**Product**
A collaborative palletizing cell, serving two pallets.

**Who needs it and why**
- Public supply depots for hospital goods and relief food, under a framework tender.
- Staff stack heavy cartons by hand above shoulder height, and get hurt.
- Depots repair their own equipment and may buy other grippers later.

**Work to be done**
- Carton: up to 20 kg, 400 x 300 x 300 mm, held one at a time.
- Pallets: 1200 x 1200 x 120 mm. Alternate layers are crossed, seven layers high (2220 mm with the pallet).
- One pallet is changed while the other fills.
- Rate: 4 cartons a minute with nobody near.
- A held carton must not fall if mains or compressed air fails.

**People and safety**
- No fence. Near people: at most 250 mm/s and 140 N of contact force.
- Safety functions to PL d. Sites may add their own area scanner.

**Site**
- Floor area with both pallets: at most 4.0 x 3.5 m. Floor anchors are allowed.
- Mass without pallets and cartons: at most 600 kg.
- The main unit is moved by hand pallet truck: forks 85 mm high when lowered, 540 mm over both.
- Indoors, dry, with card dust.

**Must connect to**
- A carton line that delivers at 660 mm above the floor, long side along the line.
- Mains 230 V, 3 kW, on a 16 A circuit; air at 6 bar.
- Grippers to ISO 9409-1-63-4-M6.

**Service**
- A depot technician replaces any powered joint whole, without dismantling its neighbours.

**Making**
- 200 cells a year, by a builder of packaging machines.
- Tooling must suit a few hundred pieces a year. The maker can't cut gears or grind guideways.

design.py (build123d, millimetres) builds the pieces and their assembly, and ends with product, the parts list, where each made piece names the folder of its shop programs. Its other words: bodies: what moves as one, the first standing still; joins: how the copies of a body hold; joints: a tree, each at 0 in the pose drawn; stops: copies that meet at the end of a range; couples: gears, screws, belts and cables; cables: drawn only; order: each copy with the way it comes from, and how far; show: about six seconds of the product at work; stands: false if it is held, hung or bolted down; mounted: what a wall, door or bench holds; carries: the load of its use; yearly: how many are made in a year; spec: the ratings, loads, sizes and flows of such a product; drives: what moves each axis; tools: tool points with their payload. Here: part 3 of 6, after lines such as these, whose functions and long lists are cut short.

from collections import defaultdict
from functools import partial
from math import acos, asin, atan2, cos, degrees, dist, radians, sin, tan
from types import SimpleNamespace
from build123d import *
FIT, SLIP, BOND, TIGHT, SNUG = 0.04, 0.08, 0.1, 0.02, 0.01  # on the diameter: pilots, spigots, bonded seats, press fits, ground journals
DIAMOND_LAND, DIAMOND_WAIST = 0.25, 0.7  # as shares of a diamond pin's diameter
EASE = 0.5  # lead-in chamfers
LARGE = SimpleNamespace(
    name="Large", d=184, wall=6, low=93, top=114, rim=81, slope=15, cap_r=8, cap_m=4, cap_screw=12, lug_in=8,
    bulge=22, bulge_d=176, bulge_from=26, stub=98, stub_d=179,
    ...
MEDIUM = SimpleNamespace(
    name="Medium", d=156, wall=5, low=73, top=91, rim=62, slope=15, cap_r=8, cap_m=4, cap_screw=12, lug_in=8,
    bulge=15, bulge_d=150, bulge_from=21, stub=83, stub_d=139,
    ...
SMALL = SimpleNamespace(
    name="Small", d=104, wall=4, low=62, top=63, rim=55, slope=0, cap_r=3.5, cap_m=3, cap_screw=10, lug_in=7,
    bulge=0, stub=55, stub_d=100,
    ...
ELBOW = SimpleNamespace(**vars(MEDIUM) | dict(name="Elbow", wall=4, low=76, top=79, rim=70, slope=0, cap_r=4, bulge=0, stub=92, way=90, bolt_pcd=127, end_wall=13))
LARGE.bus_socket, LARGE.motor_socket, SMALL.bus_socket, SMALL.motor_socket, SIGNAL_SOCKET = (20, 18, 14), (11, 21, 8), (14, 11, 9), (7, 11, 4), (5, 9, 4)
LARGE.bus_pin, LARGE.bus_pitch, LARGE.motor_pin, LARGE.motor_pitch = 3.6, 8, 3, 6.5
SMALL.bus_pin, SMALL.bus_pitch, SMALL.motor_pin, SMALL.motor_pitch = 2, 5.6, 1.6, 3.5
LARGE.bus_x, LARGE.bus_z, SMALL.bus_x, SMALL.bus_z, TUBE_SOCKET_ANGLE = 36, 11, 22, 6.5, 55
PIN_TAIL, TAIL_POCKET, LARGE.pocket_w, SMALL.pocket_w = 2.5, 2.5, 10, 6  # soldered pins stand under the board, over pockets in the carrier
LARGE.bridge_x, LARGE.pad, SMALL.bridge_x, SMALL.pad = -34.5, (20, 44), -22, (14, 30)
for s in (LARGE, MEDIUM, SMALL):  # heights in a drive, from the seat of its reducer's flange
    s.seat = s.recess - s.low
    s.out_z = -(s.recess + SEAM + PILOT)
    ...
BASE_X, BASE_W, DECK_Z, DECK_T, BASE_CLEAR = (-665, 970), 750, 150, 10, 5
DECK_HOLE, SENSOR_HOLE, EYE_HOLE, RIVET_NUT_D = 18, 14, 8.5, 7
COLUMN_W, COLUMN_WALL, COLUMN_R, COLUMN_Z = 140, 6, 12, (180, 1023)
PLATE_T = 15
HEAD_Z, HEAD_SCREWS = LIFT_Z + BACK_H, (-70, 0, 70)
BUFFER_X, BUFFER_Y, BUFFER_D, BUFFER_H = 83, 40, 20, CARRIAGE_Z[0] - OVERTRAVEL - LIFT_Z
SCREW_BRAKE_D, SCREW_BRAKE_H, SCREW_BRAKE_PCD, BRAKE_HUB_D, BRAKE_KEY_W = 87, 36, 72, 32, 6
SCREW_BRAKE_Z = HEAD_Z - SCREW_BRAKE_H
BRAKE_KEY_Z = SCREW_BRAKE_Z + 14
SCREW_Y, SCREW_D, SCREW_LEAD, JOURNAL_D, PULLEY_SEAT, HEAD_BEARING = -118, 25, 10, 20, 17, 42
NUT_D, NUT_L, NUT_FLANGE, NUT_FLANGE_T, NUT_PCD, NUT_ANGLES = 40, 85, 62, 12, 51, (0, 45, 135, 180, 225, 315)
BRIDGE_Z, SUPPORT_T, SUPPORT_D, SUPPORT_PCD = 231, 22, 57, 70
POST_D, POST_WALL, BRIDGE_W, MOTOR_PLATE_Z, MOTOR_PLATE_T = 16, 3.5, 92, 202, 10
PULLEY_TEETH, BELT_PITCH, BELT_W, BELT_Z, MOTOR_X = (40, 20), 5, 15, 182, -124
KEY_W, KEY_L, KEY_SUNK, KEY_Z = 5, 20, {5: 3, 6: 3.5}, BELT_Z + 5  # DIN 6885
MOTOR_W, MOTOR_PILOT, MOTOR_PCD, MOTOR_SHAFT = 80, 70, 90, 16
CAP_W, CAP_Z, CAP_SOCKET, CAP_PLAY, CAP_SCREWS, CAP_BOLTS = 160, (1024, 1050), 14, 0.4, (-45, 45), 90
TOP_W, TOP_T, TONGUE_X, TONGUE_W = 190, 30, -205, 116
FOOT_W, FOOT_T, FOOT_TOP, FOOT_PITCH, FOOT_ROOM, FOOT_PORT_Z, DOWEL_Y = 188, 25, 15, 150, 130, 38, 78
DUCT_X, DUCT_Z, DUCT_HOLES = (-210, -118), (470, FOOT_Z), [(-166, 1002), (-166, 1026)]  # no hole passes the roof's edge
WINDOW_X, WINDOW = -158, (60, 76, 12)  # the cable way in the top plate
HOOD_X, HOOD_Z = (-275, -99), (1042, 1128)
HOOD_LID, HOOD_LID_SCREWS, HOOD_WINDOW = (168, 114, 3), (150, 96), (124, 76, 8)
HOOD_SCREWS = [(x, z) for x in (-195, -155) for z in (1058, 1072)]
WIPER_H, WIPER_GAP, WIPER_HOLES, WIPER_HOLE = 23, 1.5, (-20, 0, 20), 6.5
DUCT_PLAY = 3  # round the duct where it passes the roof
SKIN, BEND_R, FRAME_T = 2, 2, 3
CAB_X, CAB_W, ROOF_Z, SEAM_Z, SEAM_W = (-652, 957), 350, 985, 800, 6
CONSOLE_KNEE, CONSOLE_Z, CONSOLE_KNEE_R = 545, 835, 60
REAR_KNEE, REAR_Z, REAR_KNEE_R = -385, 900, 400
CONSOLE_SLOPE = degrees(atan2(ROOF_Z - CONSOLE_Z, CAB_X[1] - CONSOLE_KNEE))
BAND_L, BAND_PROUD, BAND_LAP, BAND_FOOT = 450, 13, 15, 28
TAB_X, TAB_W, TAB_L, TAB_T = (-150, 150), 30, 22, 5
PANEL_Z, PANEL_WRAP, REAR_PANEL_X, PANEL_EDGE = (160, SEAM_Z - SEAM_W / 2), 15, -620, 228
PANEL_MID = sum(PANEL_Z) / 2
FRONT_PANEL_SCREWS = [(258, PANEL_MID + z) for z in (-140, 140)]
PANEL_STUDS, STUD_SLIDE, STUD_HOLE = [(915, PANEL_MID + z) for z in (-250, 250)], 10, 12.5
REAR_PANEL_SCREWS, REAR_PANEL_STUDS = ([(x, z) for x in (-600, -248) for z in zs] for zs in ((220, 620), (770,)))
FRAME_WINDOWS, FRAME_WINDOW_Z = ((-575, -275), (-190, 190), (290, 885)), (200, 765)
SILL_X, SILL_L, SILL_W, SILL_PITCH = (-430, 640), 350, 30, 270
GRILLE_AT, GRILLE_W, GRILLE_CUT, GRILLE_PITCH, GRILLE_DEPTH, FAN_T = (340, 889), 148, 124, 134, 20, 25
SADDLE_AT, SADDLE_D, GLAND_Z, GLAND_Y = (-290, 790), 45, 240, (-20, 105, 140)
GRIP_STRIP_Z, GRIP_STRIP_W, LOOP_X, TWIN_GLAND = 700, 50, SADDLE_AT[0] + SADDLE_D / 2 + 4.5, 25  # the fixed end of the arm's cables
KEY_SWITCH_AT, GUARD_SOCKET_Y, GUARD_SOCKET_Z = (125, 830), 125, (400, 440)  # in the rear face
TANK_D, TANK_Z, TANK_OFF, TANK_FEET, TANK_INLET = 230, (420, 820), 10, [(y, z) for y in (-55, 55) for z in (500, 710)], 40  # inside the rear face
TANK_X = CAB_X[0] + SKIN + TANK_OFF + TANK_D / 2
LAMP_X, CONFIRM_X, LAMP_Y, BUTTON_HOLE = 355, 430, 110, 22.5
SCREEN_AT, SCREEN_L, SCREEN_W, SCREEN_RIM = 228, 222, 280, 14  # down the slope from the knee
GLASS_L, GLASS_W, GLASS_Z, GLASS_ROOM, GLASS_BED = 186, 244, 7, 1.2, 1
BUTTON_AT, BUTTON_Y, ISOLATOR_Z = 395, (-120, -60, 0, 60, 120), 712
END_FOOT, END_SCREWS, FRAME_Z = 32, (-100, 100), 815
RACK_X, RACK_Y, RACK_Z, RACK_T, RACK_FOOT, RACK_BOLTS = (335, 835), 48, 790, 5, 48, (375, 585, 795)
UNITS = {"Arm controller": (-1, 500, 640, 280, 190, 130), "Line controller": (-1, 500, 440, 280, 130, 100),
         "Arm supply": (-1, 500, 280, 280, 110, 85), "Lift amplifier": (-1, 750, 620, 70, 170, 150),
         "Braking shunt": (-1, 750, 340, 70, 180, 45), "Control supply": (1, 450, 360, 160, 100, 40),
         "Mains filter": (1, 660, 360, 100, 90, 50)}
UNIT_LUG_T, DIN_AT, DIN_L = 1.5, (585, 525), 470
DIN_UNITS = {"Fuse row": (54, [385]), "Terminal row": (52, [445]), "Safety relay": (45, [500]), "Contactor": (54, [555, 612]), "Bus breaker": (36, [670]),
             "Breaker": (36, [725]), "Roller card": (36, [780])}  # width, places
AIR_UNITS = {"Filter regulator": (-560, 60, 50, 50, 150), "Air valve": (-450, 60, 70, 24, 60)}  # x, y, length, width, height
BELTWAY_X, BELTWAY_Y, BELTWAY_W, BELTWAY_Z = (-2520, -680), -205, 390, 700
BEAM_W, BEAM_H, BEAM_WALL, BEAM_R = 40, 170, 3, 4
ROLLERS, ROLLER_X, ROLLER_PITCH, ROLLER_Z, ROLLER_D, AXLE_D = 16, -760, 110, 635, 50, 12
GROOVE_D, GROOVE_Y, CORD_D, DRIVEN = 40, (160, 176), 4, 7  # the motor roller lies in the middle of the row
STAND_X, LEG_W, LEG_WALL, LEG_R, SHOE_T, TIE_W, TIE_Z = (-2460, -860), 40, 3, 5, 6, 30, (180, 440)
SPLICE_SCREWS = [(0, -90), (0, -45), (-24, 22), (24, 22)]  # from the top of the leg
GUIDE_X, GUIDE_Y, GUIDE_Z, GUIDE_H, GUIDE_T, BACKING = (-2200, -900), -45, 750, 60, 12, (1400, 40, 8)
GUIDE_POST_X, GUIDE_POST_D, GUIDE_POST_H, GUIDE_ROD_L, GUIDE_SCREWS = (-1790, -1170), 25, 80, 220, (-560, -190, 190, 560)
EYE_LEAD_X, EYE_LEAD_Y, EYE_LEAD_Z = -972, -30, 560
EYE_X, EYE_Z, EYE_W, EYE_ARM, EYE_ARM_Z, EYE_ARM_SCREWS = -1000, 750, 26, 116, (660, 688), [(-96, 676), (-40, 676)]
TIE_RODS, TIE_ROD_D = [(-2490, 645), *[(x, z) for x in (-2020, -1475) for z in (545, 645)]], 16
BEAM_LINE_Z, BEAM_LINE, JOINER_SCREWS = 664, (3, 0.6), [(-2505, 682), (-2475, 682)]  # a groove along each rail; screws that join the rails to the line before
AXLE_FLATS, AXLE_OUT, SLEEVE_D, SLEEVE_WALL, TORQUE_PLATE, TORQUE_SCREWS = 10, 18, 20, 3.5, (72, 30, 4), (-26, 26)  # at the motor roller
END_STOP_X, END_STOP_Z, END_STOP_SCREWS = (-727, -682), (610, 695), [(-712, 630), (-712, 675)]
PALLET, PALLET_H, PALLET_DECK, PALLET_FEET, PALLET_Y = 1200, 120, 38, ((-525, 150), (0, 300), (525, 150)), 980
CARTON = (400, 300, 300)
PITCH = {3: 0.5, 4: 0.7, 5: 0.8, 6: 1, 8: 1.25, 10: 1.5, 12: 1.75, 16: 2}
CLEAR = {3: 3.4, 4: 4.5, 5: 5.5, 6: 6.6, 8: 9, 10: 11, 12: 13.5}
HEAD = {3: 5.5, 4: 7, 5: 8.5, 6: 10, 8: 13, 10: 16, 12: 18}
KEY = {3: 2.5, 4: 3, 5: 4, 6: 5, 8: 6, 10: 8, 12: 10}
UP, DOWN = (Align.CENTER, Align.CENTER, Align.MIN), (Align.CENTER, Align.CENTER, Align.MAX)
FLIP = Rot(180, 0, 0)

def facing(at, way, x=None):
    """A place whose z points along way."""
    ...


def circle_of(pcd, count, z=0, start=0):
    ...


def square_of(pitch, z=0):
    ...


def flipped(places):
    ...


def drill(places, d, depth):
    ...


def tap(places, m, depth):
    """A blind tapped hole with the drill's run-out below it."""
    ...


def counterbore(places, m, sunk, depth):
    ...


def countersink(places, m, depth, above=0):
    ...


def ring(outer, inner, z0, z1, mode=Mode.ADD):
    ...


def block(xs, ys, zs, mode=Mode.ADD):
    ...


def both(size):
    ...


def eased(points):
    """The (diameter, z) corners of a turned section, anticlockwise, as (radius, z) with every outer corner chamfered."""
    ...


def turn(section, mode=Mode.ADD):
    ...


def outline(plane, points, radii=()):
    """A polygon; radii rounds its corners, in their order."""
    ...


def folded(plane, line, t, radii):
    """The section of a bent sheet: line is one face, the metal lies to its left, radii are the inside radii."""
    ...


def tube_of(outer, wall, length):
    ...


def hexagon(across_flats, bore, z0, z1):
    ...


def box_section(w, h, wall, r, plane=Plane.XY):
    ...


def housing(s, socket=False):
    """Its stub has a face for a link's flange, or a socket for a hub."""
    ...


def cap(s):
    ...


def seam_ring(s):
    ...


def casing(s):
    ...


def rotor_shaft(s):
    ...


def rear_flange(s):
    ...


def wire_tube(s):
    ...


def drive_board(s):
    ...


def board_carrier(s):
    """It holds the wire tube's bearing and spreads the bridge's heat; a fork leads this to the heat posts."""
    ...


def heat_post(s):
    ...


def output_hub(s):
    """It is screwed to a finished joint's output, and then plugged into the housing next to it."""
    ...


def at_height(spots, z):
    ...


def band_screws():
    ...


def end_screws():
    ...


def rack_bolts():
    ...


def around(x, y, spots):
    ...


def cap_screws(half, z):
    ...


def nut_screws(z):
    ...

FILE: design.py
def key_seat(shaft_d, z, width=KEY_W):
    """The floor of a shaft's keyway."""
    return facing((shaft_d / 2 - KEY_SUNK[width], 0, z), (1, 0, 0), (0, 0, 1))


def parallel_key(width=KEY_W):
    with BuildPart() as key:
        with BuildSketch():
            SlotOverall(KEY_L, width)
        extrude(amount=width)
    return key.part


def make_ball_screw():
    shoulder = BRIDGE_Z + PLATE_T + SUPPORT_T
    keyways = [key_seat(PULLEY_SEAT, KEY_Z) * parallel_key(), key_seat(JOURNAL_D, BRAKE_KEY_Z, BRAKE_KEY_W) * parallel_key(BRAKE_KEY_W)]
    with BuildPart() as spindle:
        ring(PULLEY_SEAT, 0, BELT_Z - 9, BELT_Z + 20)
        ring(JOURNAL_D + SNUG, 0, BELT_Z + 20, HEAD_Z + PLATE_T)
        ring(SCREW_D, 0, shoulder, SCREW_BRAKE_Z)
        add(keyways, mode=Mode.SUBTRACT)
    return spindle.part


def make_ball_nut():
    with BuildPart() as nut:
        ring(NUT_FLANGE, 0, 0, NUT_FLANGE_T)
        Box(NUT_FLANGE, 48, 2 * NUT_L, mode=Mode.INTERSECT)
        ring(NUT_D, 0, NUT_FLANGE_T - NUT_L, 0)
        drill([Pos(0, 0, NUT_FLANGE_T)], SCREW_D + 0.1, NUT_L)
        drill(nut_screws(NUT_FLANGE_T), CLEAR[6], NUT_FLANGE_T)
    return nut.part


def make_screw_support():
    with BuildPart() as case:
        with BuildSketch():
            RectangleRounded(68, 68, 8)
        extrude(amount=SUPPORT_T)
        ring(SUPPORT_D, 0, -30, 0)
        drill([Pos(0, 0, SUPPORT_T)], 30.2, 60)
        ring(36.2, 0, -20, 10, Mode.SUBTRACT)  # the pair of angular contact bearings
        counterbore(circle_of(SUPPORT_PCD, 4, SUPPORT_T, 45), 6, 10, SUPPORT_T)
    return case.part


def make_screw_support_sleeve():
    with BuildPart() as sleeve:
        ring(30, JOURNAL_D, -31, SUPPORT_T)
        ring(36, JOURNAL_D, -19.9, 9.9)
        ring(32, JOURNAL_D, -41, -31)  # lock nut
    return sleeve.part


def pulley_r(teeth):
    return teeth * BELT_PITCH / 6.2832 - 0.57


def pulley(teeth, bore):
    r = pulley_r(teeth)
    with BuildPart() as wheel:
        with BuildSketch():
            Circle(r)
            with PolarLocations(r - 0.6, teeth):
                Circle(1.5, mode=Mode.SUBTRACT)
        extrude(amount=BELT_W / 2 + 1, both=True)
        for z in (-BELT_W / 2 - 2.5, BELT_W / 2 + 1):
            ring(2 * r + 5, 0, z, z + 1.5)
        ring(bore + 12, 0, BELT_W / 2 + 2.5, 19)
        drill([Pos(0, 0, 19)], bore + TIGHT, 40)
        block((0, bore / 2 + 2.3), both(KEY_W + FIT), (-20, 20), Mode.SUBTRACT)
        drill([facing((0, -bore / 2 - 6, 14.5), (0, -1, 0))], 5, 7)
    return wheel.part


def make_lift_belt():
    with BuildPart() as belt:
        for grow, mode in ((1.7, Mode.ADD), (0, Mode.SUBTRACT)):
            big, small = (pulley_r(teeth) + grow for teeth in PULLEY_TEETH)
            lean = asin((big - small) / -MOTOR_X)
            a, b = (-big * sin(lean), big * cos(lean)), (MOTOR_X - small * sin(lean), small * cos(lean))
            with BuildSketch():
                with BuildLine():
                    ThreePointArc((a[0], -a[1]), (big, 0), a)
                    Line(a, b)
                    ThreePointArc(b, (MOTOR_X - small, 0), (b[0], -b[1]))
                    Line((b[0], -b[1]), (a[0], -a[1]))
                make_face()
            extrude(amount=BELT_W / 2, both=True, mode=mode)
    return belt.part


def make_lift_servo():
    with BuildPart() as motor:
        Box(MOTOR_W, MOTOR_W, 170, align=UP)
        with Locations(*square_of(MOTOR_W, 10)):
            Box(30, 30, 160, align=UP, mode=Mode.SUBTRACT)
        ring(MOTOR_PILOT, 0, -3, 0)
        block(both(30), (MOTOR_W / 2, MOTOR_W / 2 + 14), (120, 160))  # plugs
        drill(circle_of(MOTOR_PCD, 4, 10, 45), CLEAR[5], 10)
        ring(MOTOR_SHAFT + 0.2, 0, -3, 100, Mode.SUBTRACT)
        ring(44.4, 0, 19.8, 90.2, Mode.SUBTRACT)
    return motor.part


def make_lift_servo_rotor():
    keyway = key_seat(MOTOR_SHAFT, KEY_Z - MOTOR_PLATE_Z - MOTOR_PLATE_T) * parallel_key()
    with BuildPart() as shaft:
        ring(MOTOR_SHAFT, 0, -39, 99)
        ring(44, 0, 20, 90)
        add(keyway, mode=Mode.SUBTRACT)
    return shaft.part


def make_buffer():
    with BuildPart() as buffer:
        ring(BUFFER_D, 0, 0, BUFFER_H)
        ring(6, 0, -12, 0)
    return buffer.part


def make_column_cap():
    height = CAP_Z[1] - CAP_Z[0]
    with BuildPart() as lid:
        with BuildSketch():
            RectangleRounded(CAP_W, CAP_W, 3)
        extrude(amount=height)
        with BuildSketch():
            RectangleRounded(COLUMN_W + CAP_PLAY, COLUMN_W + CAP_PLAY, COLUMN_R - 1)
        extrude(amount=CAP_SOCKET, mode=Mode.SUBTRACT)
        drill(cap_screws(CAP_W / 2, CAP_SOCKET / 2), CLEAR[6], 11)
        drill(square_of(CAP_BOLTS, height), CLEAR[12], height)
    return lid.part


def hood_screws(y):
    return [facing((x, side * y, z), (0, side, 0)) for x, z in HOOD_SCREWS for side in (-1, 1)]


def top_outline():
    w, t = TOP_W / 2, TONGUE_W / 2
    return [(w, -w), (w, w), (-w, w), (-w, t), (TONGUE_X, t), (TONGUE_X, -t), (-w, -t), (-w, -w)], [3, 3, 3, 9, 3, 3, 9, 3]


def make_top_plate():
    with BuildPart() as plate:
        extrude(outline(Plane.XY, *top_outline()), TOP_T)
        with BuildSketch():  # cable way
            with Locations((WINDOW_X, 0)):
                RectangleRounded(*WINDOW)
        extrude(amount=TOP_T, mode=Mode.SUBTRACT)
        counterbore(square_of(CAP_BOLTS, TOP_T), 12, 12.5, TOP_T)
        drill(square_of(FOOT_PITCH, TOP_T), 12, TOP_T)
        drill([Pos(0, y, TOP_T) for y in (-DOWEL_Y, DOWEL_Y)], 7.98, 12)
        tap([Pos(0, 0, -CAP_Z[1]) * p for p in hood_screws(TONGUE_W / 2)], 4, 10)
    return plate.part


def make_cable_duct():
    y = TONGUE_W / 2 + SKIN
    with BuildPart() as duct:
        extrude(folded(Plane.XY.offset(DUCT_Z[0]), [(DUCT_X[1], y), (DUCT_X[0], y), (DUCT_X[0], -y), (DUCT_X[1], -y)], SKIN, [BEND_R] * 2), DUCT_Z[1] - DUCT_Z[0], dir=(0, 0, 1))
        drill([facing((x, y, z), (0, 1, 0)) for x, z in DUCT_HOLES], 15, 2 * y)
        drill(hood_screws(y), CLEAR[4], SKIN)
    return duct.part


def make_duct_back():
    line = [(DUCT_X[0] + SKIN + BEND_R, DUCT_Z[0]), (DUCT_X[1], DUCT_Z[0]), (DUCT_X[1], CAP_Z[1])]
    with BuildPart() as back:  # it shuts fingers out, and its floor holds the cables' gland
        extrude(folded(Plane.XZ, line, SKIN, [BEND_R]), TONGUE_W / 2, both=True)
        drill([Pos(WINDOW_X, 0, DUCT_Z[0] + SKIN)], TWIN_GLAND + 0.5, SKIN)
    return back.part


def make_cable_hood():
    y, (low, top), bend = TONGUE_W / 2 + 2 * SKIN, HOOD_Z, BEND_R + SKIN
    with BuildPart() as hood:
        extrude(folded(Plane.YZ.offset(HOOD_X[0] + bend), [(y, low), (y, top), (-y, top), (-y, low)], SKIN, [BEND_R] * 2), HOOD_X[1] - HOOD_X[0] - bend, dir=(1, 0, 0))
        extrude(folded(Plane.XZ, [(HOOD_X[0] + 20, top), (HOOD_X[0], top), (HOOD_X[0], low)], SKIN, [BEND_R]), y - bend - 0.5, both=True)
        drill(hood_screws(y), CLEAR[4], SKIN)
        with BuildSketch(Plane((sum(HOOD_X) / 2, 0, top))):  # the arm's cables are led into the foot through here
            RectangleRounded(*HOOD_WINDOW)
        extrude(amount=-SKIN, mode=Mode.SUBTRACT)
        drill([Pos(sum(HOOD_X) / 2, 0, top) * p for p in lid_screws(0)], 3, SKIN)
    return hood.part


def lid_screws(z):
    return [Pos(x, y, z) for x in both(HOOD_LID_SCREWS[0]) for y in both(HOOD_LID_SCREWS[1])]


def make_hood_lid():
    with BuildPart() as lid:
        with BuildSketch():
            RectangleRounded(*HOOD_LID)
        extrude(amount=SKIN)
        drill(lid_screws(SKIN), CLEAR[3], SKIN)
    return lid.part


def make_column_wiper():
    with BuildPart() as collar:  # soft foam: it gives way under a finger, and with the lift on its buffers the cap is still 32 above the roof
        with BuildSketch():
            RectangleRounded(CAP_W, CAP_W, 3)
            RectangleRounded(COLUMN_W + 2 * WIPER_GAP, COLUMN_W + 2 * WIPER_GAP, COLUMN_R + WIPER_GAP, mode=Mode.SUBTRACT)
        extrude(amount=WIPER_H)
        drill([Rot(0, 0, a) * facing((CAP_W / 2, y, WIPER_H / 2), (1, 0, 0)) for a in (0, 90, 180, 270) for y in WIPER_HOLES], WIPER_HOLE, CAP_W / 4)
    return collar.part


# ---------------------------------------------------------------- cabinet
CONSOLE = facing((CONSOLE_KNEE, 0, ROOF_Z), (sin(radians(CONSOLE_SLOPE)), 0, cos(radians(CONSOLE_SLOPE))), (cos(radians(CONSOLE_SLOPE)), 0, -sin(radians(CONSOLE_SLOPE))))
SCREEN = CONSOLE * Pos(SCREEN_AT, 0, 0)
BUTTONS = [CONSOLE * Pos(BUTTON_AT, y, 0) for y in BUTTON_Y]
LAMPS, CONFIRMS = ([Pos(x, y, ROOF_Z) for y in (-LAMP_Y, LAMP_Y)] for x in (LAMP_X, CONFIRM_X))
ISOLATOR = facing((CAB_X[1], 0, ISOLATOR_Z), (1, 0, 0))
LEAD_GLANDS = [facing((CAB_X[0], y, GLAND_Z), (-1, 0, 0)) for y in GLAND_Y]
KEY_SWITCH, *GUARD_SOCKETS = (facing((CAB_X[0], y, z), (-1, 0, 0)) for y, z in (KEY_SWITCH_AT, *[(GUARD_SOCKET_Y, z) for z in GUARD_SOCKET_Z]))
TANK_SCREWS = [facing((CAB_X[0], y, z), (-1, 0, 0)) for y, z in TANK_FEET]
SCREEN_SCREWS = [(x, y) for x in both(SCREEN_L - SCREEN_RIM) for y in both(SCREEN_W - 70)]
HOOD_START, HEADER_Z, INNER_Y = BAND_L / 2 - BAND_LAP, SEAM_Z + SEAM_W / 2, CAB_W / 2 - SKIN
END_Y = CAB_W / 2 - PANEL_WRAP - SEAM_W


def make_side_frame():
    with BuildPart() as frame:
        with BuildSketch():
            with Locations((CAB_X[0] + SKIN, DECK_Z)):
                Rectangle(CAB_X[1] - CAB_X[0] - 8, FRAME_Z - DECK_Z, align=Align.MIN)
            for x0, x1 in FRAME_WINDOWS:
                with Locations((x0, FRAME_WINDOW_Z[0])):
                    RectangleRounded(x1 - x0, FRAME_WINDOW_Z[1] - FRAME_WINDOW_Z[0], 20, align=Align.MIN, mode=Mode.SUBTRACT)
            for x, z in PANEL_STUDS:
                with Locations((x + STUD_SLIDE, z)):
                    Circle(STUD_HOLE / 2, mode=Mode.SUBTRACT)
                with Locations((x + STUD_SLIDE / 2, z)):
                    SlotCenterToCenter(STUD_SLIDE, 7.5, mode=Mode.SUBTRACT)
        extrude(amount=FRAME_T)
        drill(at_height(FRONT_PANEL_SCREWS + REAR_PANEL_SCREWS, FRAME_T), RIVET_NUT_D, FRAME_T)
        drill(at_height(REAR_PANEL_STUDS, FRAME_T), STUD_HOLE, FRAME_T)  # an unscrewed panel drops a little and hangs by its studs' heads
    return frame.part


def make_sill():
    with BuildPart() as angle:
        block(both(SILL_L), (0, SILL_W), (0, SILL_W))
        block(both(SILL_L), (FRAME_T, SILL_W), (FRAME_T, SILL_W), Mode.SUBTRACT)
        drill([Pos(x, 18, FRAME_T) for x in both(SILL_PITCH)], CLEAR[8], FRAME_T)
    return angle.part


def make_cable_saddle():
    return tube_of(SADDLE_D, SKIN, 2 * (INNER_Y - FRAME_T))  # it braces the frames and bears the arm's cables


def make_gland_strip():
    with BuildPart() as strip:
        Box(GRIP_STRIP_W, 2 * (INNER_Y - FRAME_T), FRAME_T, align=UP)
        drill([Pos(0, 0, FRAME_T)], TWIN_GLAND + 0.5, FRAME_T)
    return strip.part


def make_console_header():
    with BuildPart() as header:
        extrude(outline(Plane.XY, [(HOOD_START, HEADER_Z), (CAB_X[1], HEADER_Z), (CAB_X[1], CONSOLE_Z), (CONSOLE_KNEE, ROOF_Z), (HOOD_START, ROOF_Z)],
                        [0, 0, BEND_R + SKIN, CONSOLE_KNEE_R + SKIN]), SKIN)
        with Locations(GRILLE_AT):
            Box(GRILLE_CUT + 0.5, GRILLE_CUT + 0.5, SKIN, align=UP, mode=Mode.SUBTRACT)
        drill([Pos(*GRILLE_AT) * p for p in square_of(GRILLE_PITCH, SKIN)], CLEAR[4], SKIN)
    return header.part


def make_rear_header():
    leg = REAR_PANEL_X - 2
    with BuildPart() as header:
        extrude(outline(Plane.XY, [(CAB_X[0], DECK_Z), (leg, DECK_Z), (leg, HEADER_Z), (-HOOD_START, HEADER_Z), (-HOOD_START, ROOF_Z), (REAR_KNEE, ROOF_Z), (CAB_X[0], REAR_Z)],
                        [0, 0, 0, 0, 0, REAR_KNEE_R + SKIN, BEND_R + SKIN]), SKIN)
    return header.part


def make_console_hood():
    line = [(CAB_X[1] - END_FOOT, DECK_Z), (CAB_X[1], DECK_Z), (CAB_X[1], CONSOLE_Z), (CONSOLE_KNEE, ROOF_Z), (HOOD_START, ROOF_Z)]
    with BuildPart() as hood:
        extrude(folded(Plane.XZ, line, SKIN, [BEND_R, BEND_R, CONSOLE_KNEE_R]), INNER_Y, both=True)
        for side in (-1, 1):  # the side panels wrap round these corners
            block((CAB_X[1] - END_FOOT, CAB_X[1]), (side * END_Y, side * INNER_Y), (DECK_Z, HEADER_Z), Mode.SUBTRACT)
        with Locations(SCREEN):
            Box(SCREEN_L - 2 * SCREEN_RIM, SCREEN_W - 2 * SCREEN_RIM, 3 * SKIN, mode=Mode.SUBTRACT)
        drill([SCREEN * p for p in at_height(SCREEN_SCREWS, 1)], CLEAR[4], 2 * SKIN)
        drill([p * Pos(0, 0, 1) for p in (*BUTTONS, *LAMPS, *CONFIRMS, ISOLATOR)], BUTTON_HOLE, 2 * SKIN)
        drill(at_height(end_screws(), DECK_Z + SKIN), CLEAR[6], SKIN)
    return hood.part


def make_rear_hood():
    with BuildPart() as hood:
        extrude(folded(Plane.XZ, [(-HOOD_START, ROOF_Z), (REAR_KNEE, ROOF_Z), (CAB_X[0], REAR_Z), (CAB_X[0], DECK_Z)], SKIN, [REAR_KNEE_R, BEND_R]), INNER_Y, both=True)
        drill(LEAD_GLANDS + GUARD_SOCKETS, 16.5, SKIN)
        drill([KEY_SWITCH], BUTTON_HOLE, SKIN)
        drill(TANK_SCREWS, CLEAR[6], SKIN)
        block((DUCT_X[0] - DUCT_PLAY - 1, 0), both(TONGUE_W + 2 * (SKIN + DUCT_PLAY + 1)), (ROOF_Z - SKIN, ROOF_Z), Mode.SUBTRACT)
    return hood.part


def make_console_panel():
    y = -CAB_W / 2
    with BuildPart() as panel:
        extrude(folded(Plane.XY, [(PANEL_EDGE, y), (CAB_X[1], y), (CAB_X[1], y + PANEL_WRAP)], SKIN, [BEND_R]), PANEL_Z[1] - PANEL_MID, both=True)
        drill([facing((x, y, z - PANEL_MID), (0, -1, 0)) for x, z in FRONT_PANEL_SCREWS], CLEAR[5], SKIN)
        drill([facing((x, y, z - PANEL_MID), (0, -1, 0)) for x, z in PANEL_STUDS], 7.1, SKIN)  # plug welds, ground flush
    return panel.part


def make_rear_panel():
    with BuildPart() as panel:
        block((REAR_PANEL_X, -PANEL_EDGE), PANEL_Z, (0, SKIN))
        drill(at_height(REAR_PANEL_SCREWS, SKIN), CLEAR[5], SKIN)
        drill(at_height(REAR_PANEL_STUDS, SKIN), 7.1, SKIN)  # plug welds, ground flush
    return panel.part

def make_panel_stud():
    with BuildPart() as stud:
        ring(7, 0, -SKIN, FRAME_T + 0.1)
        ring(11, 0, FRAME_T + 0.1, FRAME_T + 2)
    return stud.part


def seam_strip(length):
    with BuildPart() as strip:  # foam; the panel squeezes it into the seam by a quarter
        block((0, length), both(SEAM_W + 2), (0, SKIN))
    return strip.part


def make_band_side():
    y, x, bend = -CAB_W / 2 - BAND_PROUD, BAND_L / 2, BEND_R + SKIN
    with BuildPart() as side:
        extrude(folded(Plane.XY.offset(DECK_Z + bend), [(-x, -CAB_W / 2), (-x, y), (x, y), (x, -CAB_W / 2)], SKIN, [BEND_R] * 2), ROOF_Z - DECK_Z - bend, dir=(0, 0, 1))
        extrude(folded(Plane.YZ, [(y - BAND_FOOT, DECK_Z), (y + SKIN, DECK_Z), (y + SKIN, DECK_Z + 20)], SKIN, [BEND_R]), x - bend - 20, both=True)  # foot
        drill(at_height([spot for spot in band_screws() if spot[1] < 0], DECK_Z + SKIN), CLEAR[6], SKIN)
    return side.part


def tab_screws():
    return [(x, side * (INNER_Y + BAND_PROUD - TAB_L / 2)) for side in (-1, 1) for x in TAB_X]


def make_band_tab():
    with BuildPart() as tab:  # a side comes off alone, and opens the way to the lift's drive
        Box(TAB_W, TAB_L, TAB_T, align=UP)
        drill([Pos(0, 0, TAB_T)], 4, TAB_T)
    return tab.part


def make_band_top():
    with BuildPart() as top:
        with BuildSketch():
            RectangleRounded(BAND_L, CAB_W + 2 * BAND_PROUD, BEND_R + SKIN)
            RectangleRounded(COLUMN_W + 5, COLUMN_W + 5, COLUMN_R + 2.5, mode=Mode.SUBTRACT)
            with Locations((sum(DUCT_X) / 2, 0)):
                RectangleRounded(DUCT_X[1] - DUCT_X[0] + 2 * DUCT_PLAY, TONGUE_W + 2 * (SKIN + DUCT_PLAY), 3, mode=Mode.SUBTRACT)
        extrude(amount=SKIN)
        drill(at_height(tab_screws(), SKIN), CLEAR[4], SKIN)
    return top.part


def make_fan_grille():
    with BuildPart() as grille:
        with BuildSketch():
            RectangleRounded(GRILLE_W, GRILLE_W, 4)
        extrude(amount=10)
        Box(GRILLE_CUT, GRILLE_CUT, GRILLE_DEPTH, align=DOWN)
        with BuildSketch(Plane.YZ):
            with GridLocations(12.4, 0, 10, 1):
                Polygon((-5, 10), (1, 2), (1, -GRILLE_DEPTH), (5, -GRILLE_DEPTH), (5, 4), (3, 10), align=None)
        extrude(amount=GRILLE_CUT / 2 - 2, both=True, mode=Mode.SUBTRACT)
        drill(flipped(square_of(GRILLE_PITCH)), 4, 8)
    return grille.part


def make_cabinet_fan():
    with BuildPart() as fan:
        block(both(120), both(120), (-GRILLE_DEPTH - FAN_T, -GRILLE_DEPTH))
        ring(114, 44, -GRILLE_DEPTH - FAN_T, -GRILLE_DEPTH, Mode.SUBTRACT)
        with Locations((0, 0, -GRILLE_DEPTH - FAN_T / 2)):
            with PolarLocations(39, 7):
                Box(38, 26, 1.5, rotation=(40, 0, 0))
    return fan.part


def make_touchscreen():
    with BuildPart() as case:
        with BuildSketch():
            RectangleRounded(SCREEN_L, SCREEN_W, 4)
        extrude(amount=9)
        Box(SCREEN_L - 2 * SCREEN_RIM - 1, SCREEN_W - 2 * SCREEN_RIM - 1, 36, align=DOWN)
        block(both(GLASS_L + 2 * GLASS_ROOM), both(GLASS_W + 2 * GLASS_ROOM), (GLASS_Z - GLASS_BED, 9), Mode.SUBTRACT)
        drill(flipped(at_height(SCREEN_SCREWS, 0)), 4, 7.5)
    return case.part


def make_screen_glass():
    with BuildPart() as glass:
        block(both(GLASS_L), both(GLASS_W), (GLASS_Z, GLASS_Z + 2))
    return glass.part


def make_screen_gasket():
    with BuildPart() as bed:
        block(both(GLASS_L), both(GLASS_W), (GLASS_Z - GLASS_BED, GLASS_Z))
        block(both(GLASS_L - 16), both(GLASS_W - 16), (GLASS_Z - GLASS_BED, GLASS_Z), Mode.SUBTRACT)
    return bed.part


def panel_device(front):
    """A head for a 22 mm hole: front is its outline above the panel."""
    with BuildPart() as head:
        turn([(0, -16), (11, -16), (11, 0), *front, (0, front[-1][1])])
    return head.part


def make_push_button():
    return panel_device([(14.5, 0), (14.5, 2), (13, 3.5), (10.5, 3.5), (10.5, 4.5)])


def make_key_switch():
    return panel_device([(14.5, 0), (14.5, 3), (13, 12), (7, 12), (7, 14)])  # drawn without its key


def make_guard_socket():
    with BuildPart() as body:  # for a safety scanner or light curtain, which the site's layout decides
        hexagon(18, 0, 0, 4)
        ring(14, 11, 4, 12)
        ring(16, 0, -SKIN - 10, 0)
    return body.part


def make_stop_collar():
    return panel_device([(15, 0), (15, 10), (13, 14)])


def make_stop_mushroom():
    with BuildPart() as head:
        turn([(0, 14), (13, 14), (16, 32), (16, 37), (13, 39), (0, 40)])
    return head.part


def make_lamp_base():
    return panel_device([(24, 0), (24, 13)])


def make_lamp_dome():
    with BuildPart() as dome:
        ring(46, 0, 13, 40)
        fillet(dome.edges().sort_by(Axis.Z)[-1], 22)
    return dome.part


def make_isolator_plate():
    with BuildPart() as plate:
        with BuildSketch():
            RectangleRounded(66, 66, 4)
        extrude(amount=24)
        ring(22, 0, -16, 0)
        ring(8.1, 0, -16, 24, Mode.SUBTRACT)
        with Locations((-33, 17, 15)):  # for a padlock
            Box(16, 12, 9, mode=Mode.SUBTRACT)
    return plate.part


def make_isolator_knob():
    with BuildPart() as knob:
        ring(60, 0, 24, 36)
        ring(52, 0, 28, 36, Mode.SUBTRACT)
        block(both(12), (-32, 26), (26, 46))
        ring(8, 0, -SKIN - 28, 24)
    return knob.part


def contact_block(width, depth, shaft=0):
    with BuildPart() as body:  # it screws onto a head from behind the panel
        ring(30, 22, -SKIN - 16, -SKIN)
        block(both(width), both(width), (-SKIN - 16 - depth, -SKIN - 16))
        if shaft:
            drill([Pos(0, 0, -SKIN - 16)], shaft + 0.1, 13)
    return body.part


# ---------------------------------------------------------------- electrics and air
def unit_screws(name):
    _, _, _, w, h, _ = UNITS[name]
    return [(x, y) for x in (both(w - 40) if w > 200 else (0,)) for y in both(h + 14)]


def on_rack(side, x, z):
    return facing((x, RACK_Y + RACK_T * (side > 0), z), (0, side, 0), (-side, 0, 0))


def make_mounting_plate():
    back = RACK_Y + RACK_T
    with BuildPart() as plate:
        extrude(folded(Plane.YZ.offset(RACK_X[0]), [(back - RACK_FOOT, DECK_Z), (back, DECK_Z), (back, RACK_Z)], RACK_T, [RACK_T]), RACK_X[1] - RACK_X[0], dir=(1, 0, 0))
        drill(at_height(rack_bolts(), DECK_Z + RACK_T), CLEAR[8], RACK_T)
        drill([on_rack(*UNITS[name][:3]) * p for name in UNITS for p in at_height(unit_screws(name), 0)], 4, RACK_T)
        drill([on_rack(1, *DIN_AT) * Pos(x, 0, 0) for x in both(DIN_L - 20)], 4, RACK_T)
    return plate.part


def rack_unit(name):
    _, _, _, w, h, depth = UNITS[name]
    with BuildPart() as case:
        block(both(w), both(h), (0, depth))
        block(both(w), both(h + 28), (0, UNIT_LUG_T))
        with Locations((0, h / 6, depth)):
            with GridLocations(10, 0, w // 14, 1):
                Box(4, h / 2, 4, mode=Mode.SUBTRACT)  # vents
        block(both(w - 20), (6 - h / 2, 20 - h / 2), (depth, depth + 10))  # terminals
        drill(at_height(unit_screws(name), UNIT_LUG_T), CLEAR[4], UNIT_LUG_T)
    return case.part


def make_din_rail():
    with BuildPart() as rail:  # top hat 35 x 7.5
        block(both(DIN_L), both(27), (0, 7.5))
        block(both(DIN_L), both(35), (6.5, 7.5))
        block(both(DIN_L), both(25), (1, 7.5), Mode.SUBTRACT)
        drill([Pos(x, 0, 1) for x in both(DIN_L - 20)], CLEAR[4], 1)
    return rail.part


def din_unit(name):
    w = DIN_UNITS[name][0]
    with BuildPart() as case:
        block(both(w), both(82), (4, 50))
        block(both(w), both(45), (50, 72))
        block(both(w), both(31), (0, 7.5), Mode.SUBTRACT)
        block(both(w), both(35), (6.5, 7.5), Mode.SUBTRACT)
    return case.part


def air_unit(name):
    _, _, length, width, height = AIR_UNITS[name]
    with BuildPart() as body:
        block(both(length + 32), both(width), (0, 4))
        ring(width - 4, 0, 4, height)
        block(both(length), both(width), (height * 0.45, height * 0.75))
        drill([facing((0, -width / 2, height * 0.6), (0, -1, 0))], 8, width)
        drill([Pos(x, 0, 4) for x in both(length + 16)], CLEAR[5], 4)
    return body.part


def make_air_receiver():
    (low, high), back = TANK_Z, CAB_X[0] + SKIN - TANK_X
    with BuildPart() as tank:  # its axis is z
        for wall, mode in ((0, Mode.ADD), (3, Mode.SUBTRACT)):
            with BuildSketch(Plane.XZ):
                with Locations((0, (low + high) / 2)):
                    RectangleRounded(TANK_D - 2 * wall, high - low - 2 * wall, 35 - wall)
                split(bisect_by=Plane.YZ)
            revolve(axis=Axis.Z, mode=mode)
            for y, z in TANK_FEET * (not wall):
                block((back, -TANK_D / 4), (y - 10, y + 10), (z - 12, z + 12))
        for x, z, way in ((TANK_INLET, low, -1), (0, low, -1), (0, high, 1)):  # inlet with its non-return valve, drain, outlet
            with Locations(facing((x, 0, z), (0, 0, way))):
                Cylinder(9, 25, align=UP)
        drill([facing((TANK_INLET, 0, low - 25), (0, 0, -1)), Pos(0, 0, high + 25)], 6, 29)
        drill([Pos(-TANK_X, 0, 0) * p * Pos(0, 0, -SKIN) for p in TANK_SCREWS], 6, 12)
    return tank.part


# ---------------------------------------------------------------- conveyor
BEAM_Z = BELTWAY_Z - BEAM_H
ROLLER_XS = [ROLLER_X - k * ROLLER_PITCH for k in range(ROLLERS)]
TIE_ROD_L = BELTWAY_W + 2 * (BEAM_W - BEAM_WALL)
EYE_LEAD_HOLES = [Pos(EYE_LEAD_X, EYE_LEAD_Y, BELTWAY_Z), facing((EYE_LEAD_X, 0, EYE_LEAD_Z), (0, 1, 0))]
EYE_SCREWS = (-12.5, 12.5)


def rivet_nuts(side):
    own = around(EYE_X, 0, EYE_ARM_SCREWS) if side < 0 else [(ROLLER_XS[DRIVEN] + x, ROLLER_Z) for x in TORQUE_SCREWS]
    outside = own + JOINER_SCREWS + [(x + dx, BEAM_Z + dz) for x in STAND_X for dx, dz in SPLICE_SCREWS if dz > 0]
    return [facing((x, 0, z), (0, -side, 0)) for x, z in END_STOP_SCREWS] + [facing((x, side * BEAM_W, z), (0, side, 0)) for x, z in outside]


def beam(side):
    """A side rail, with y = 0 on the face toward the rollers; side is -1 for the near one."""
    with BuildPart() as rail:
        extrude(box_section(BEAM_W, BEAM_H, BEAM_WALL, BEAM_R, Plane(origin=(BELTWAY_X[0], side * BEAM_W / 2, BEAM_Z + BEAM_H / 2), x_dir=(0, 1, 0), z_dir=(1, 0, 0))), BELTWAY_X[1] - BELTWAY_X[0])
        inward = (0, -side, 0)
        drill([facing((x, 0, ROLLER_Z), inward) for x in ROLLER_XS], AXLE_D + 0.2, BEAM_WALL)
        drill([facing((x, 0, z), inward) for x, z in TIE_RODS], CLEAR[6], BEAM_W)
        drill([facing((x, 0, z), inward) for x, z in TIE_RODS], TIE_ROD_D + 0.5, BEAM_WALL)
        block(BELTWAY_X, (side * (BEAM_W - BEAM_LINE[1]), side * BEAM_W), [BEAM_LINE_Z + z for z in both(BEAM_LINE[0])], Mode.SUBTRACT)
        drill(rivet_nuts(side), RIVET_NUT_D, BEAM_WALL)
        if side > 0:
            drill([facing((ROLLER_XS[DRIVEN], BEAM_W, ROLLER_Z), (0, 1, 0))], SLEEVE_D + 0.5, BEAM_WALL)
            drill([Pos(x, BEAM_W / 2, BELTWAY_Z) for x in GUIDE_POST_X], CLEAR[8], BEAM_WALL)
            drill([Pos(x, BEAM_W / 2, BEAM_Z) * FLIP for x in GUIDE_POST_X], 16.5, BEAM_WALL)
        else:
            drill(EYE_LEAD_HOLES, EYE_HOLE, BEAM_WALL)
    return rail.part


def make_near_beam():
    return beam(-1)


def make_far_beam():
    return beam(1)


def make_roller():
    half = BELTWAY_W / 2 - 2
    with BuildPart() as shell:
        ring(ROLLER_D, AXLE_D + 4.1, -half, half)
        for y in GROOVE_Y:
            ring(ROLLER_D, GROOVE_D, y - 2.5, y + 2.5, Mode.SUBTRACT)
    return shell.part


def axle(driven):
    half = BELTWAY_W / 2
    with BuildPart() as shaft:
        ring(AXLE_D, 0, -half - 8, half + (BEAM_W + AXLE_OUT if driven else 8))
        ring(AXLE_D + 4, 0, -half, half)
        for side in (-1, 1):
            ring(AXLE_D + 10, 0, side * (half - 1) - 0.9, side * (half - 1) + 0.9)
            if driven:
                block(both(AXLE_D), (side * AXLE_FLATS / 2, side * AXLE_D), (half + BEAM_W - 2, half + BEAM_W + AXLE_OUT), Mode.SUBTRACT)
        if driven:
            ring(AXLE_D + 10, 0, half - 1, half)  # the nut clamps the rail's inner wall between this collar and the sleeve
    return shaft.part


def make_axle_sleeve():
    return tube_of(SLEEVE_D, SLEEVE_WALL, BEAM_W - BEAM_WALL)  # it takes the axle nut's 12 kN across the hollow rail


def make_torque_plate():
    length, width, t = TORQUE_PLATE
    with BuildPart() as plate:  # it holds the motor roller's axle by its flats
        with BuildSketch():
            RectangleRounded(length, width, 4)
            with BuildSketch(mode=Mode.SUBTRACT):
                Circle(AXLE_D / 2 + 0.15)
                Rectangle(2 * AXLE_D, AXLE_FLATS + 0.2, mode=Mode.INTERSECT)
        extrude(amount=t)
        drill([Pos(x, 0, t) for x in TORQUE_SCREWS], CLEAR[5], t)
    return plate.part


def make_roller_cord():
    with BuildPart() as cord:
        with BuildSketch():
            SlotCenterToCenter(ROLLER_PITCH, GROOVE_D + 2 * CORD_D)
            SlotCenterToCenter(ROLLER_PITCH, GROOVE_D, mode=Mode.SUBTRACT)
        extrude(amount=CORD_D / 2, both=True)
        fillet(cord.edges().filter_by(Plane.XY), CORD_D / 2 - 0.3)
    return cord.part


def make_tie_rod():
    with BuildPart() as rod:
        ring(TIE_ROD_D, 0, *both(TIE_ROD_L))
        tap([facing((0, 0, z), (0, 0, z)) for z in both(TIE_ROD_L)], 6, 15)
    return rod.part


def make_end_stop():
    y, (x0, x1) = BELTWAY_W / 2, END_STOP_X
    with BuildPart() as stop:
        extrude(folded(Plane.XY.offset(END_STOP_Z[0]), [(x0, -y), (x1, -y), (x1, y), (x0, y)], FRAME_T, [3, 3]), END_STOP_Z[1] - END_STOP_Z[0], dir=(0, 0, 1))
        drill([facing((x, y, z), (0, 1, 0)) for x, z in END_STOP_SCREWS], CLEAR[5], BELTWAY_W)
    return stop.part


def leg_nuts():
    return [facing((x, -LEG_W / 2, BEAM_Z - SHOE_T + z), (0, -1, 0)) for x, z in SPLICE_SCREWS if z < 0]


def make_stand_leg():
    with BuildPart() as leg:
        extrude(box_section(LEG_W, LEG_W, LEG_WALL, LEG_R), BEAM_Z - SHOE_T)
        drill(leg_nuts(), RIVET_NUT_D, LEG_WALL)
    return leg.part


def make_stand_tie():
    with BuildPart() as tie:
        extrude(box_section(TIE_W, TIE_W, SKIN, 2 * SKIN), BELTWAY_W)
    return tie.part


def make_stand_shoe():
    with BuildPart() as shoe:
        block(both(70), (-70, 32), (0, SHOE_T))
        drill([Pos(0, -48, SHOE_T)], CLEAR[12], SHOE_T)  # floor anchor
        drill([Pos(0, 0, SHOE_T)], 8.5, SHOE_T)  # vent
    return shoe.part


def make_splice_plate():
    with BuildPart() as plate:
        extrude(outline(Plane.XY, [(-20, -105), (20, -105), (40, 0), (40, 38), (-40, 38), (-40, 0)], [4] * 6), FRAME_T)
        drill(at_height(SPLICE_SCREWS, FRAME_T), CLEAR[5], FRAME_T)
    return plate.part


def make_guide_strip():
    with BuildPart() as strip:
        Box(GUIDE_X[1] - GUIDE_X[0], GUIDE_H, GUIDE_T, align=UP)
        tap([Pos(x, 0, 0) * FLIP for x in GUIDE_SCREWS], 4, 9.1)
    return strip.part


def make_guide_backing():
    with BuildPart() as bar:
        Box(*BACKING, align=DOWN)
        drill([Pos(x, 0, 0) for x in GUIDE_SCREWS], CLEAR[4], BACKING[2])
        countersink([Pos(x - sum(GUIDE_X) / 2, 0, 0) for x in GUIDE_POST_X], 6, BACKING[2])
    return bar.part


def make_guide_rod():
    with BuildPart() as rod:
        ring(AXLE_D, 0, -GUIDE_ROD_L, 0)
        tap([Pos(0, 0, 0), Pos(0, 0, -GUIDE_ROD_L) * FLIP], 6, 14)
    return rod.part


def make_guide_post():
    cross = GUIDE_Z - BELTWAY_Z
    with BuildPart() as post:
        ring(GUIDE_POST_D, 0, 0, GUIDE_POST_H)
        drill([facing((0, GUIDE_POST_D, cross), (0, 1, 0))], AXLE_D + 0.2, 2 * GUIDE_POST_D)
        drill([Pos(0, 0, GUIDE_POST_H)], 8, GUIDE_POST_H - cross)
        tap([FLIP], 8, 16)
    return post.part


def make_star_knob():
    with BuildPart() as knob:
        ring(8, 0, 0, 38)
        ring(18, 0, 38, 54)
        with BuildSketch(Plane.XY.offset(54)):
            Circle(20)
            with PolarLocations(23, 7):
                Circle(6.5, mode=Mode.SUBTRACT)
        extrude(amount=12)
    return knob.part


def make_eye_bracket():
    (low, high), half, top = EYE_ARM_Z, EYE_W / 2, EYE_Z + 20
    with BuildPart() as bracket:
        extrude(outline(Plane.XY, [(-EYE_ARM, low), (half, low), (half, top), (-half, top), (-half, high), (-EYE_ARM, high)], [3] * 6), FRAME_T)
        drill(at_height(EYE_ARM_SCREWS, FRAME_T), CLEAR[5], FRAME_T)
        drill([Pos(0, EYE_Z + z, FRAME_T) for z in EYE_SCREWS], CLEAR[3], FRAME_T)
    return bracket.part


def make_photo_eye():
    with BuildPart() as eye:
        block(both(14), both(34), (0, 16))
        ring(10, 0, 16, 17)
        drill([Pos(0, y, 0) * FLIP for y in EYE_SCREWS], 3, 7)
    return eye.part


def make_pallet():
    with BuildPart() as pallet:
        block(both(PALLET), both(PALLET), (PALLET_H - PALLET_DECK, PALLET_H))
        for x, length in PALLET_FEET:
            for y, width in PALLET_FEET:
                with Locations((x, y, 0)):
                    Box(length, width, PALLET_H - PALLET_DECK, align=UP)
    return pallet.part


def make_carton():
    length, width, height = CARTON
    with BuildPart() as carton:
        Box(length - 3, width - 2, height, align=UP)
        for x in both(length - 3):  # the edges of the flaps, and the tape over them
            for z in (3, height - 3):
                with Locations((x, 0, z)):
                    Box(4, width, 2, mode=Mode.SUBTRACT)
            for z in (25, height - 25):
                with Locations((x - x / abs(x), 0, z)):
                    Box(3, 60, 50)
    return carton.part


# ---------------------------------------------------------------- screws and pins
def screw(kind, m, length):
    with BuildPart() as bolt:
        Cylinder(m / 2, length, align=DOWN)
        if kind == "ISO4762":
            Cylinder(HEAD[m] / 2, m, align=UP)
        elif kind == "ISO7380":
            turn([(0, 0), (0.94 * m, 0), (0.94 * m, 0.15 * m), (0.5 * m, 0.55 * m), (0, 0.55 * m)])
        elif kind == "ISO10642":
            Cone(m / 2, 1.12 * m, 0.62 * m, align=DOWN)
        top, key = {"ISO4762": (m, KEY[m]), "ISO4026": (0, m / 2), "ISO7380": (0.55 * m, 0.64 * m), "ISO10642": (0, 0.64 * m)}[kind]
        with BuildSketch(Plane.XY.offset(top)):
            RegularPolygon(key / 2, 6, major_radius=False)
        extrude(amount=-0.4 * m, mode=Mode.SUBTRACT)
    return bolt.part


def dowel(d, length):
    with BuildPart() as pin:
        turn(eased([(0, 0), (d, 0), (d, length), (0, length)]))
    return pin.part


def diamond_pin(d):
    """Its head is relieved toward the joint's axis: the pilot centres the link, and the pin only keys it"""
    land, waist = DIAMOND_LAND * d / 2, DIAMOND_WAIST * d / 2
    with BuildPart() as pin:
        add(dowel(d - TIGHT, 2 * d))
        with BuildSketch():
            Circle(d)
            Polygon((waist, 0), (land, d / 2), (-land, d / 2), (-waist, 0), (-land, -d / 2), (land, -d / 2), align=None, mode=Mode.SUBTRACT)
        extrude(amount=d, mode=Mode.SUBTRACT)
        ring(d, 0, d, 2 * d - EASE)
    return pin.part


# ---------------------------------------------------------------- the sizes of the pieces that come in families
def make_large_housing():
    return housing(LARGE)


def make_swing_housing():
    return housing(LARGE, socket=True)


def make_large_cap():
    return cap(LARGE)


def make_medium_housing():
    return housing(MEDIUM)


def make_medium_cap():
    return cap(MEDIUM)


def make_small_housing():
    return housing(SMALL, socket=True)


def make_small_cap():
    return cap(SMALL)


def make_elbow_housing():
    return housing(ELBOW)


def make_elbow_cap():
    return cap(ELBOW)


def make_large_output_hub():
    return output_hub(LARGE)


def make_small_output_hub():
    return output_hub(SMALL)


def make_large_motor_casing():
    return casing(LARGE)


def make_large_rotor_shaft():
    return rotor_shaft(LARGE)


def make_large_rear_flange():
    return rear_flange(LARGE)


def make_large_wire_tube():
    return wire_tube(LARGE)


def make_large_seam_ring():
    return seam_ring(LARGE)


def make_medium_motor_casing():
    return casing(MEDIUM)


def make_medium_rotor_shaft():
    return rotor_shaft(MEDIUM)


def make_medium_rear_flange():
    return rear_flange(MEDIUM)


def make_medium_wire_tube():
    return wire_tube(MEDIUM)


def make_medium_seam_ring():
    return seam_ring(MEDIUM)


def make_small_motor_casing():
    return casing(SMALL)


def make_small_rotor_shaft():
    return rotor_shaft(SMALL)


def make_small_rear_flange():
    return rear_flange(SMALL)


def make_small_wire_tube():
    return wire_tube(SMALL)


def make_small_seam_ring():
    return seam_ring(SMALL)


def make_large_board_carrier():
    return board_carrier(LARGE)


def make_medium_board_carrier():
    return board_carrier(MEDIUM)


def make_small_board_carrier():
    return board_carrier(SMALL)


def make_large_heat_post():
    return heat_post(LARGE)


def make_medium_heat_post():
    return heat_post(MEDIUM)


def make_large_drive_board():
    return drive_board(LARGE)


def make_small_drive_board():
    return drive_board(SMALL)


def make_console_seal():
    return seam_strip(CAB_X[1] - 6 - PANEL_EDGE)


def make_rear_seal():
    return seam_strip(-PANEL_EDGE - REAR_PANEL_X)


def make_corner_seal():
    return seam_strip(HEADER_Z - PANEL_Z[0])


# ---------------------------------------------------------------- the list of pieces
PIECES, MAKERS = {}, {}
STEEL, ALLOY, STRONG_ALLOY, CASTING = "mild steel S235", "aluminium 6061-T6", "aluminium 7075-T6", "aluminium A356"
SHEET, BLACK, GREY, RED, SILVER = "steel DC01", "black paint", "#d9d9db paint", "#e02d22 paint", "aluminium"


def made(name, material, finish, **more):
    folder = name.lower().replace(" ", "_")
    MAKERS[name], PIECES[name] = globals()[f"make_{folder}"], {"folder": folder, "material": material, "finish": finish, **more}


def bought(name, maker, sold_as, material, finish, grams, **more):
    MAKERS[name] = maker
    PIECES[name] = {"bought": sold_as, "material": material, "finish": finish, "grams": grams, **more}


def standard(name, maker, size):
    MAKERS[name], PIECES[name] = maker, {"bought": size}


def threads(places, d, depth, male=False, pitch=None):
    return [{"male": male, "d": d, "pitch": pitch or PITCH[d], "from": p.position, "to": (p * Pos(0, 0, -depth)).position} for p in places]


for s in (LARGE, MEDIUM, SMALL, ELBOW):
    made(f"{s.name} housing", CASTING, BLACK)
    made(f"{s.name} cap", "ABS", "#e02d22 plastic")
made("Swing housing", CASTING, BLACK)  # the large housing's casting, machined for a hub
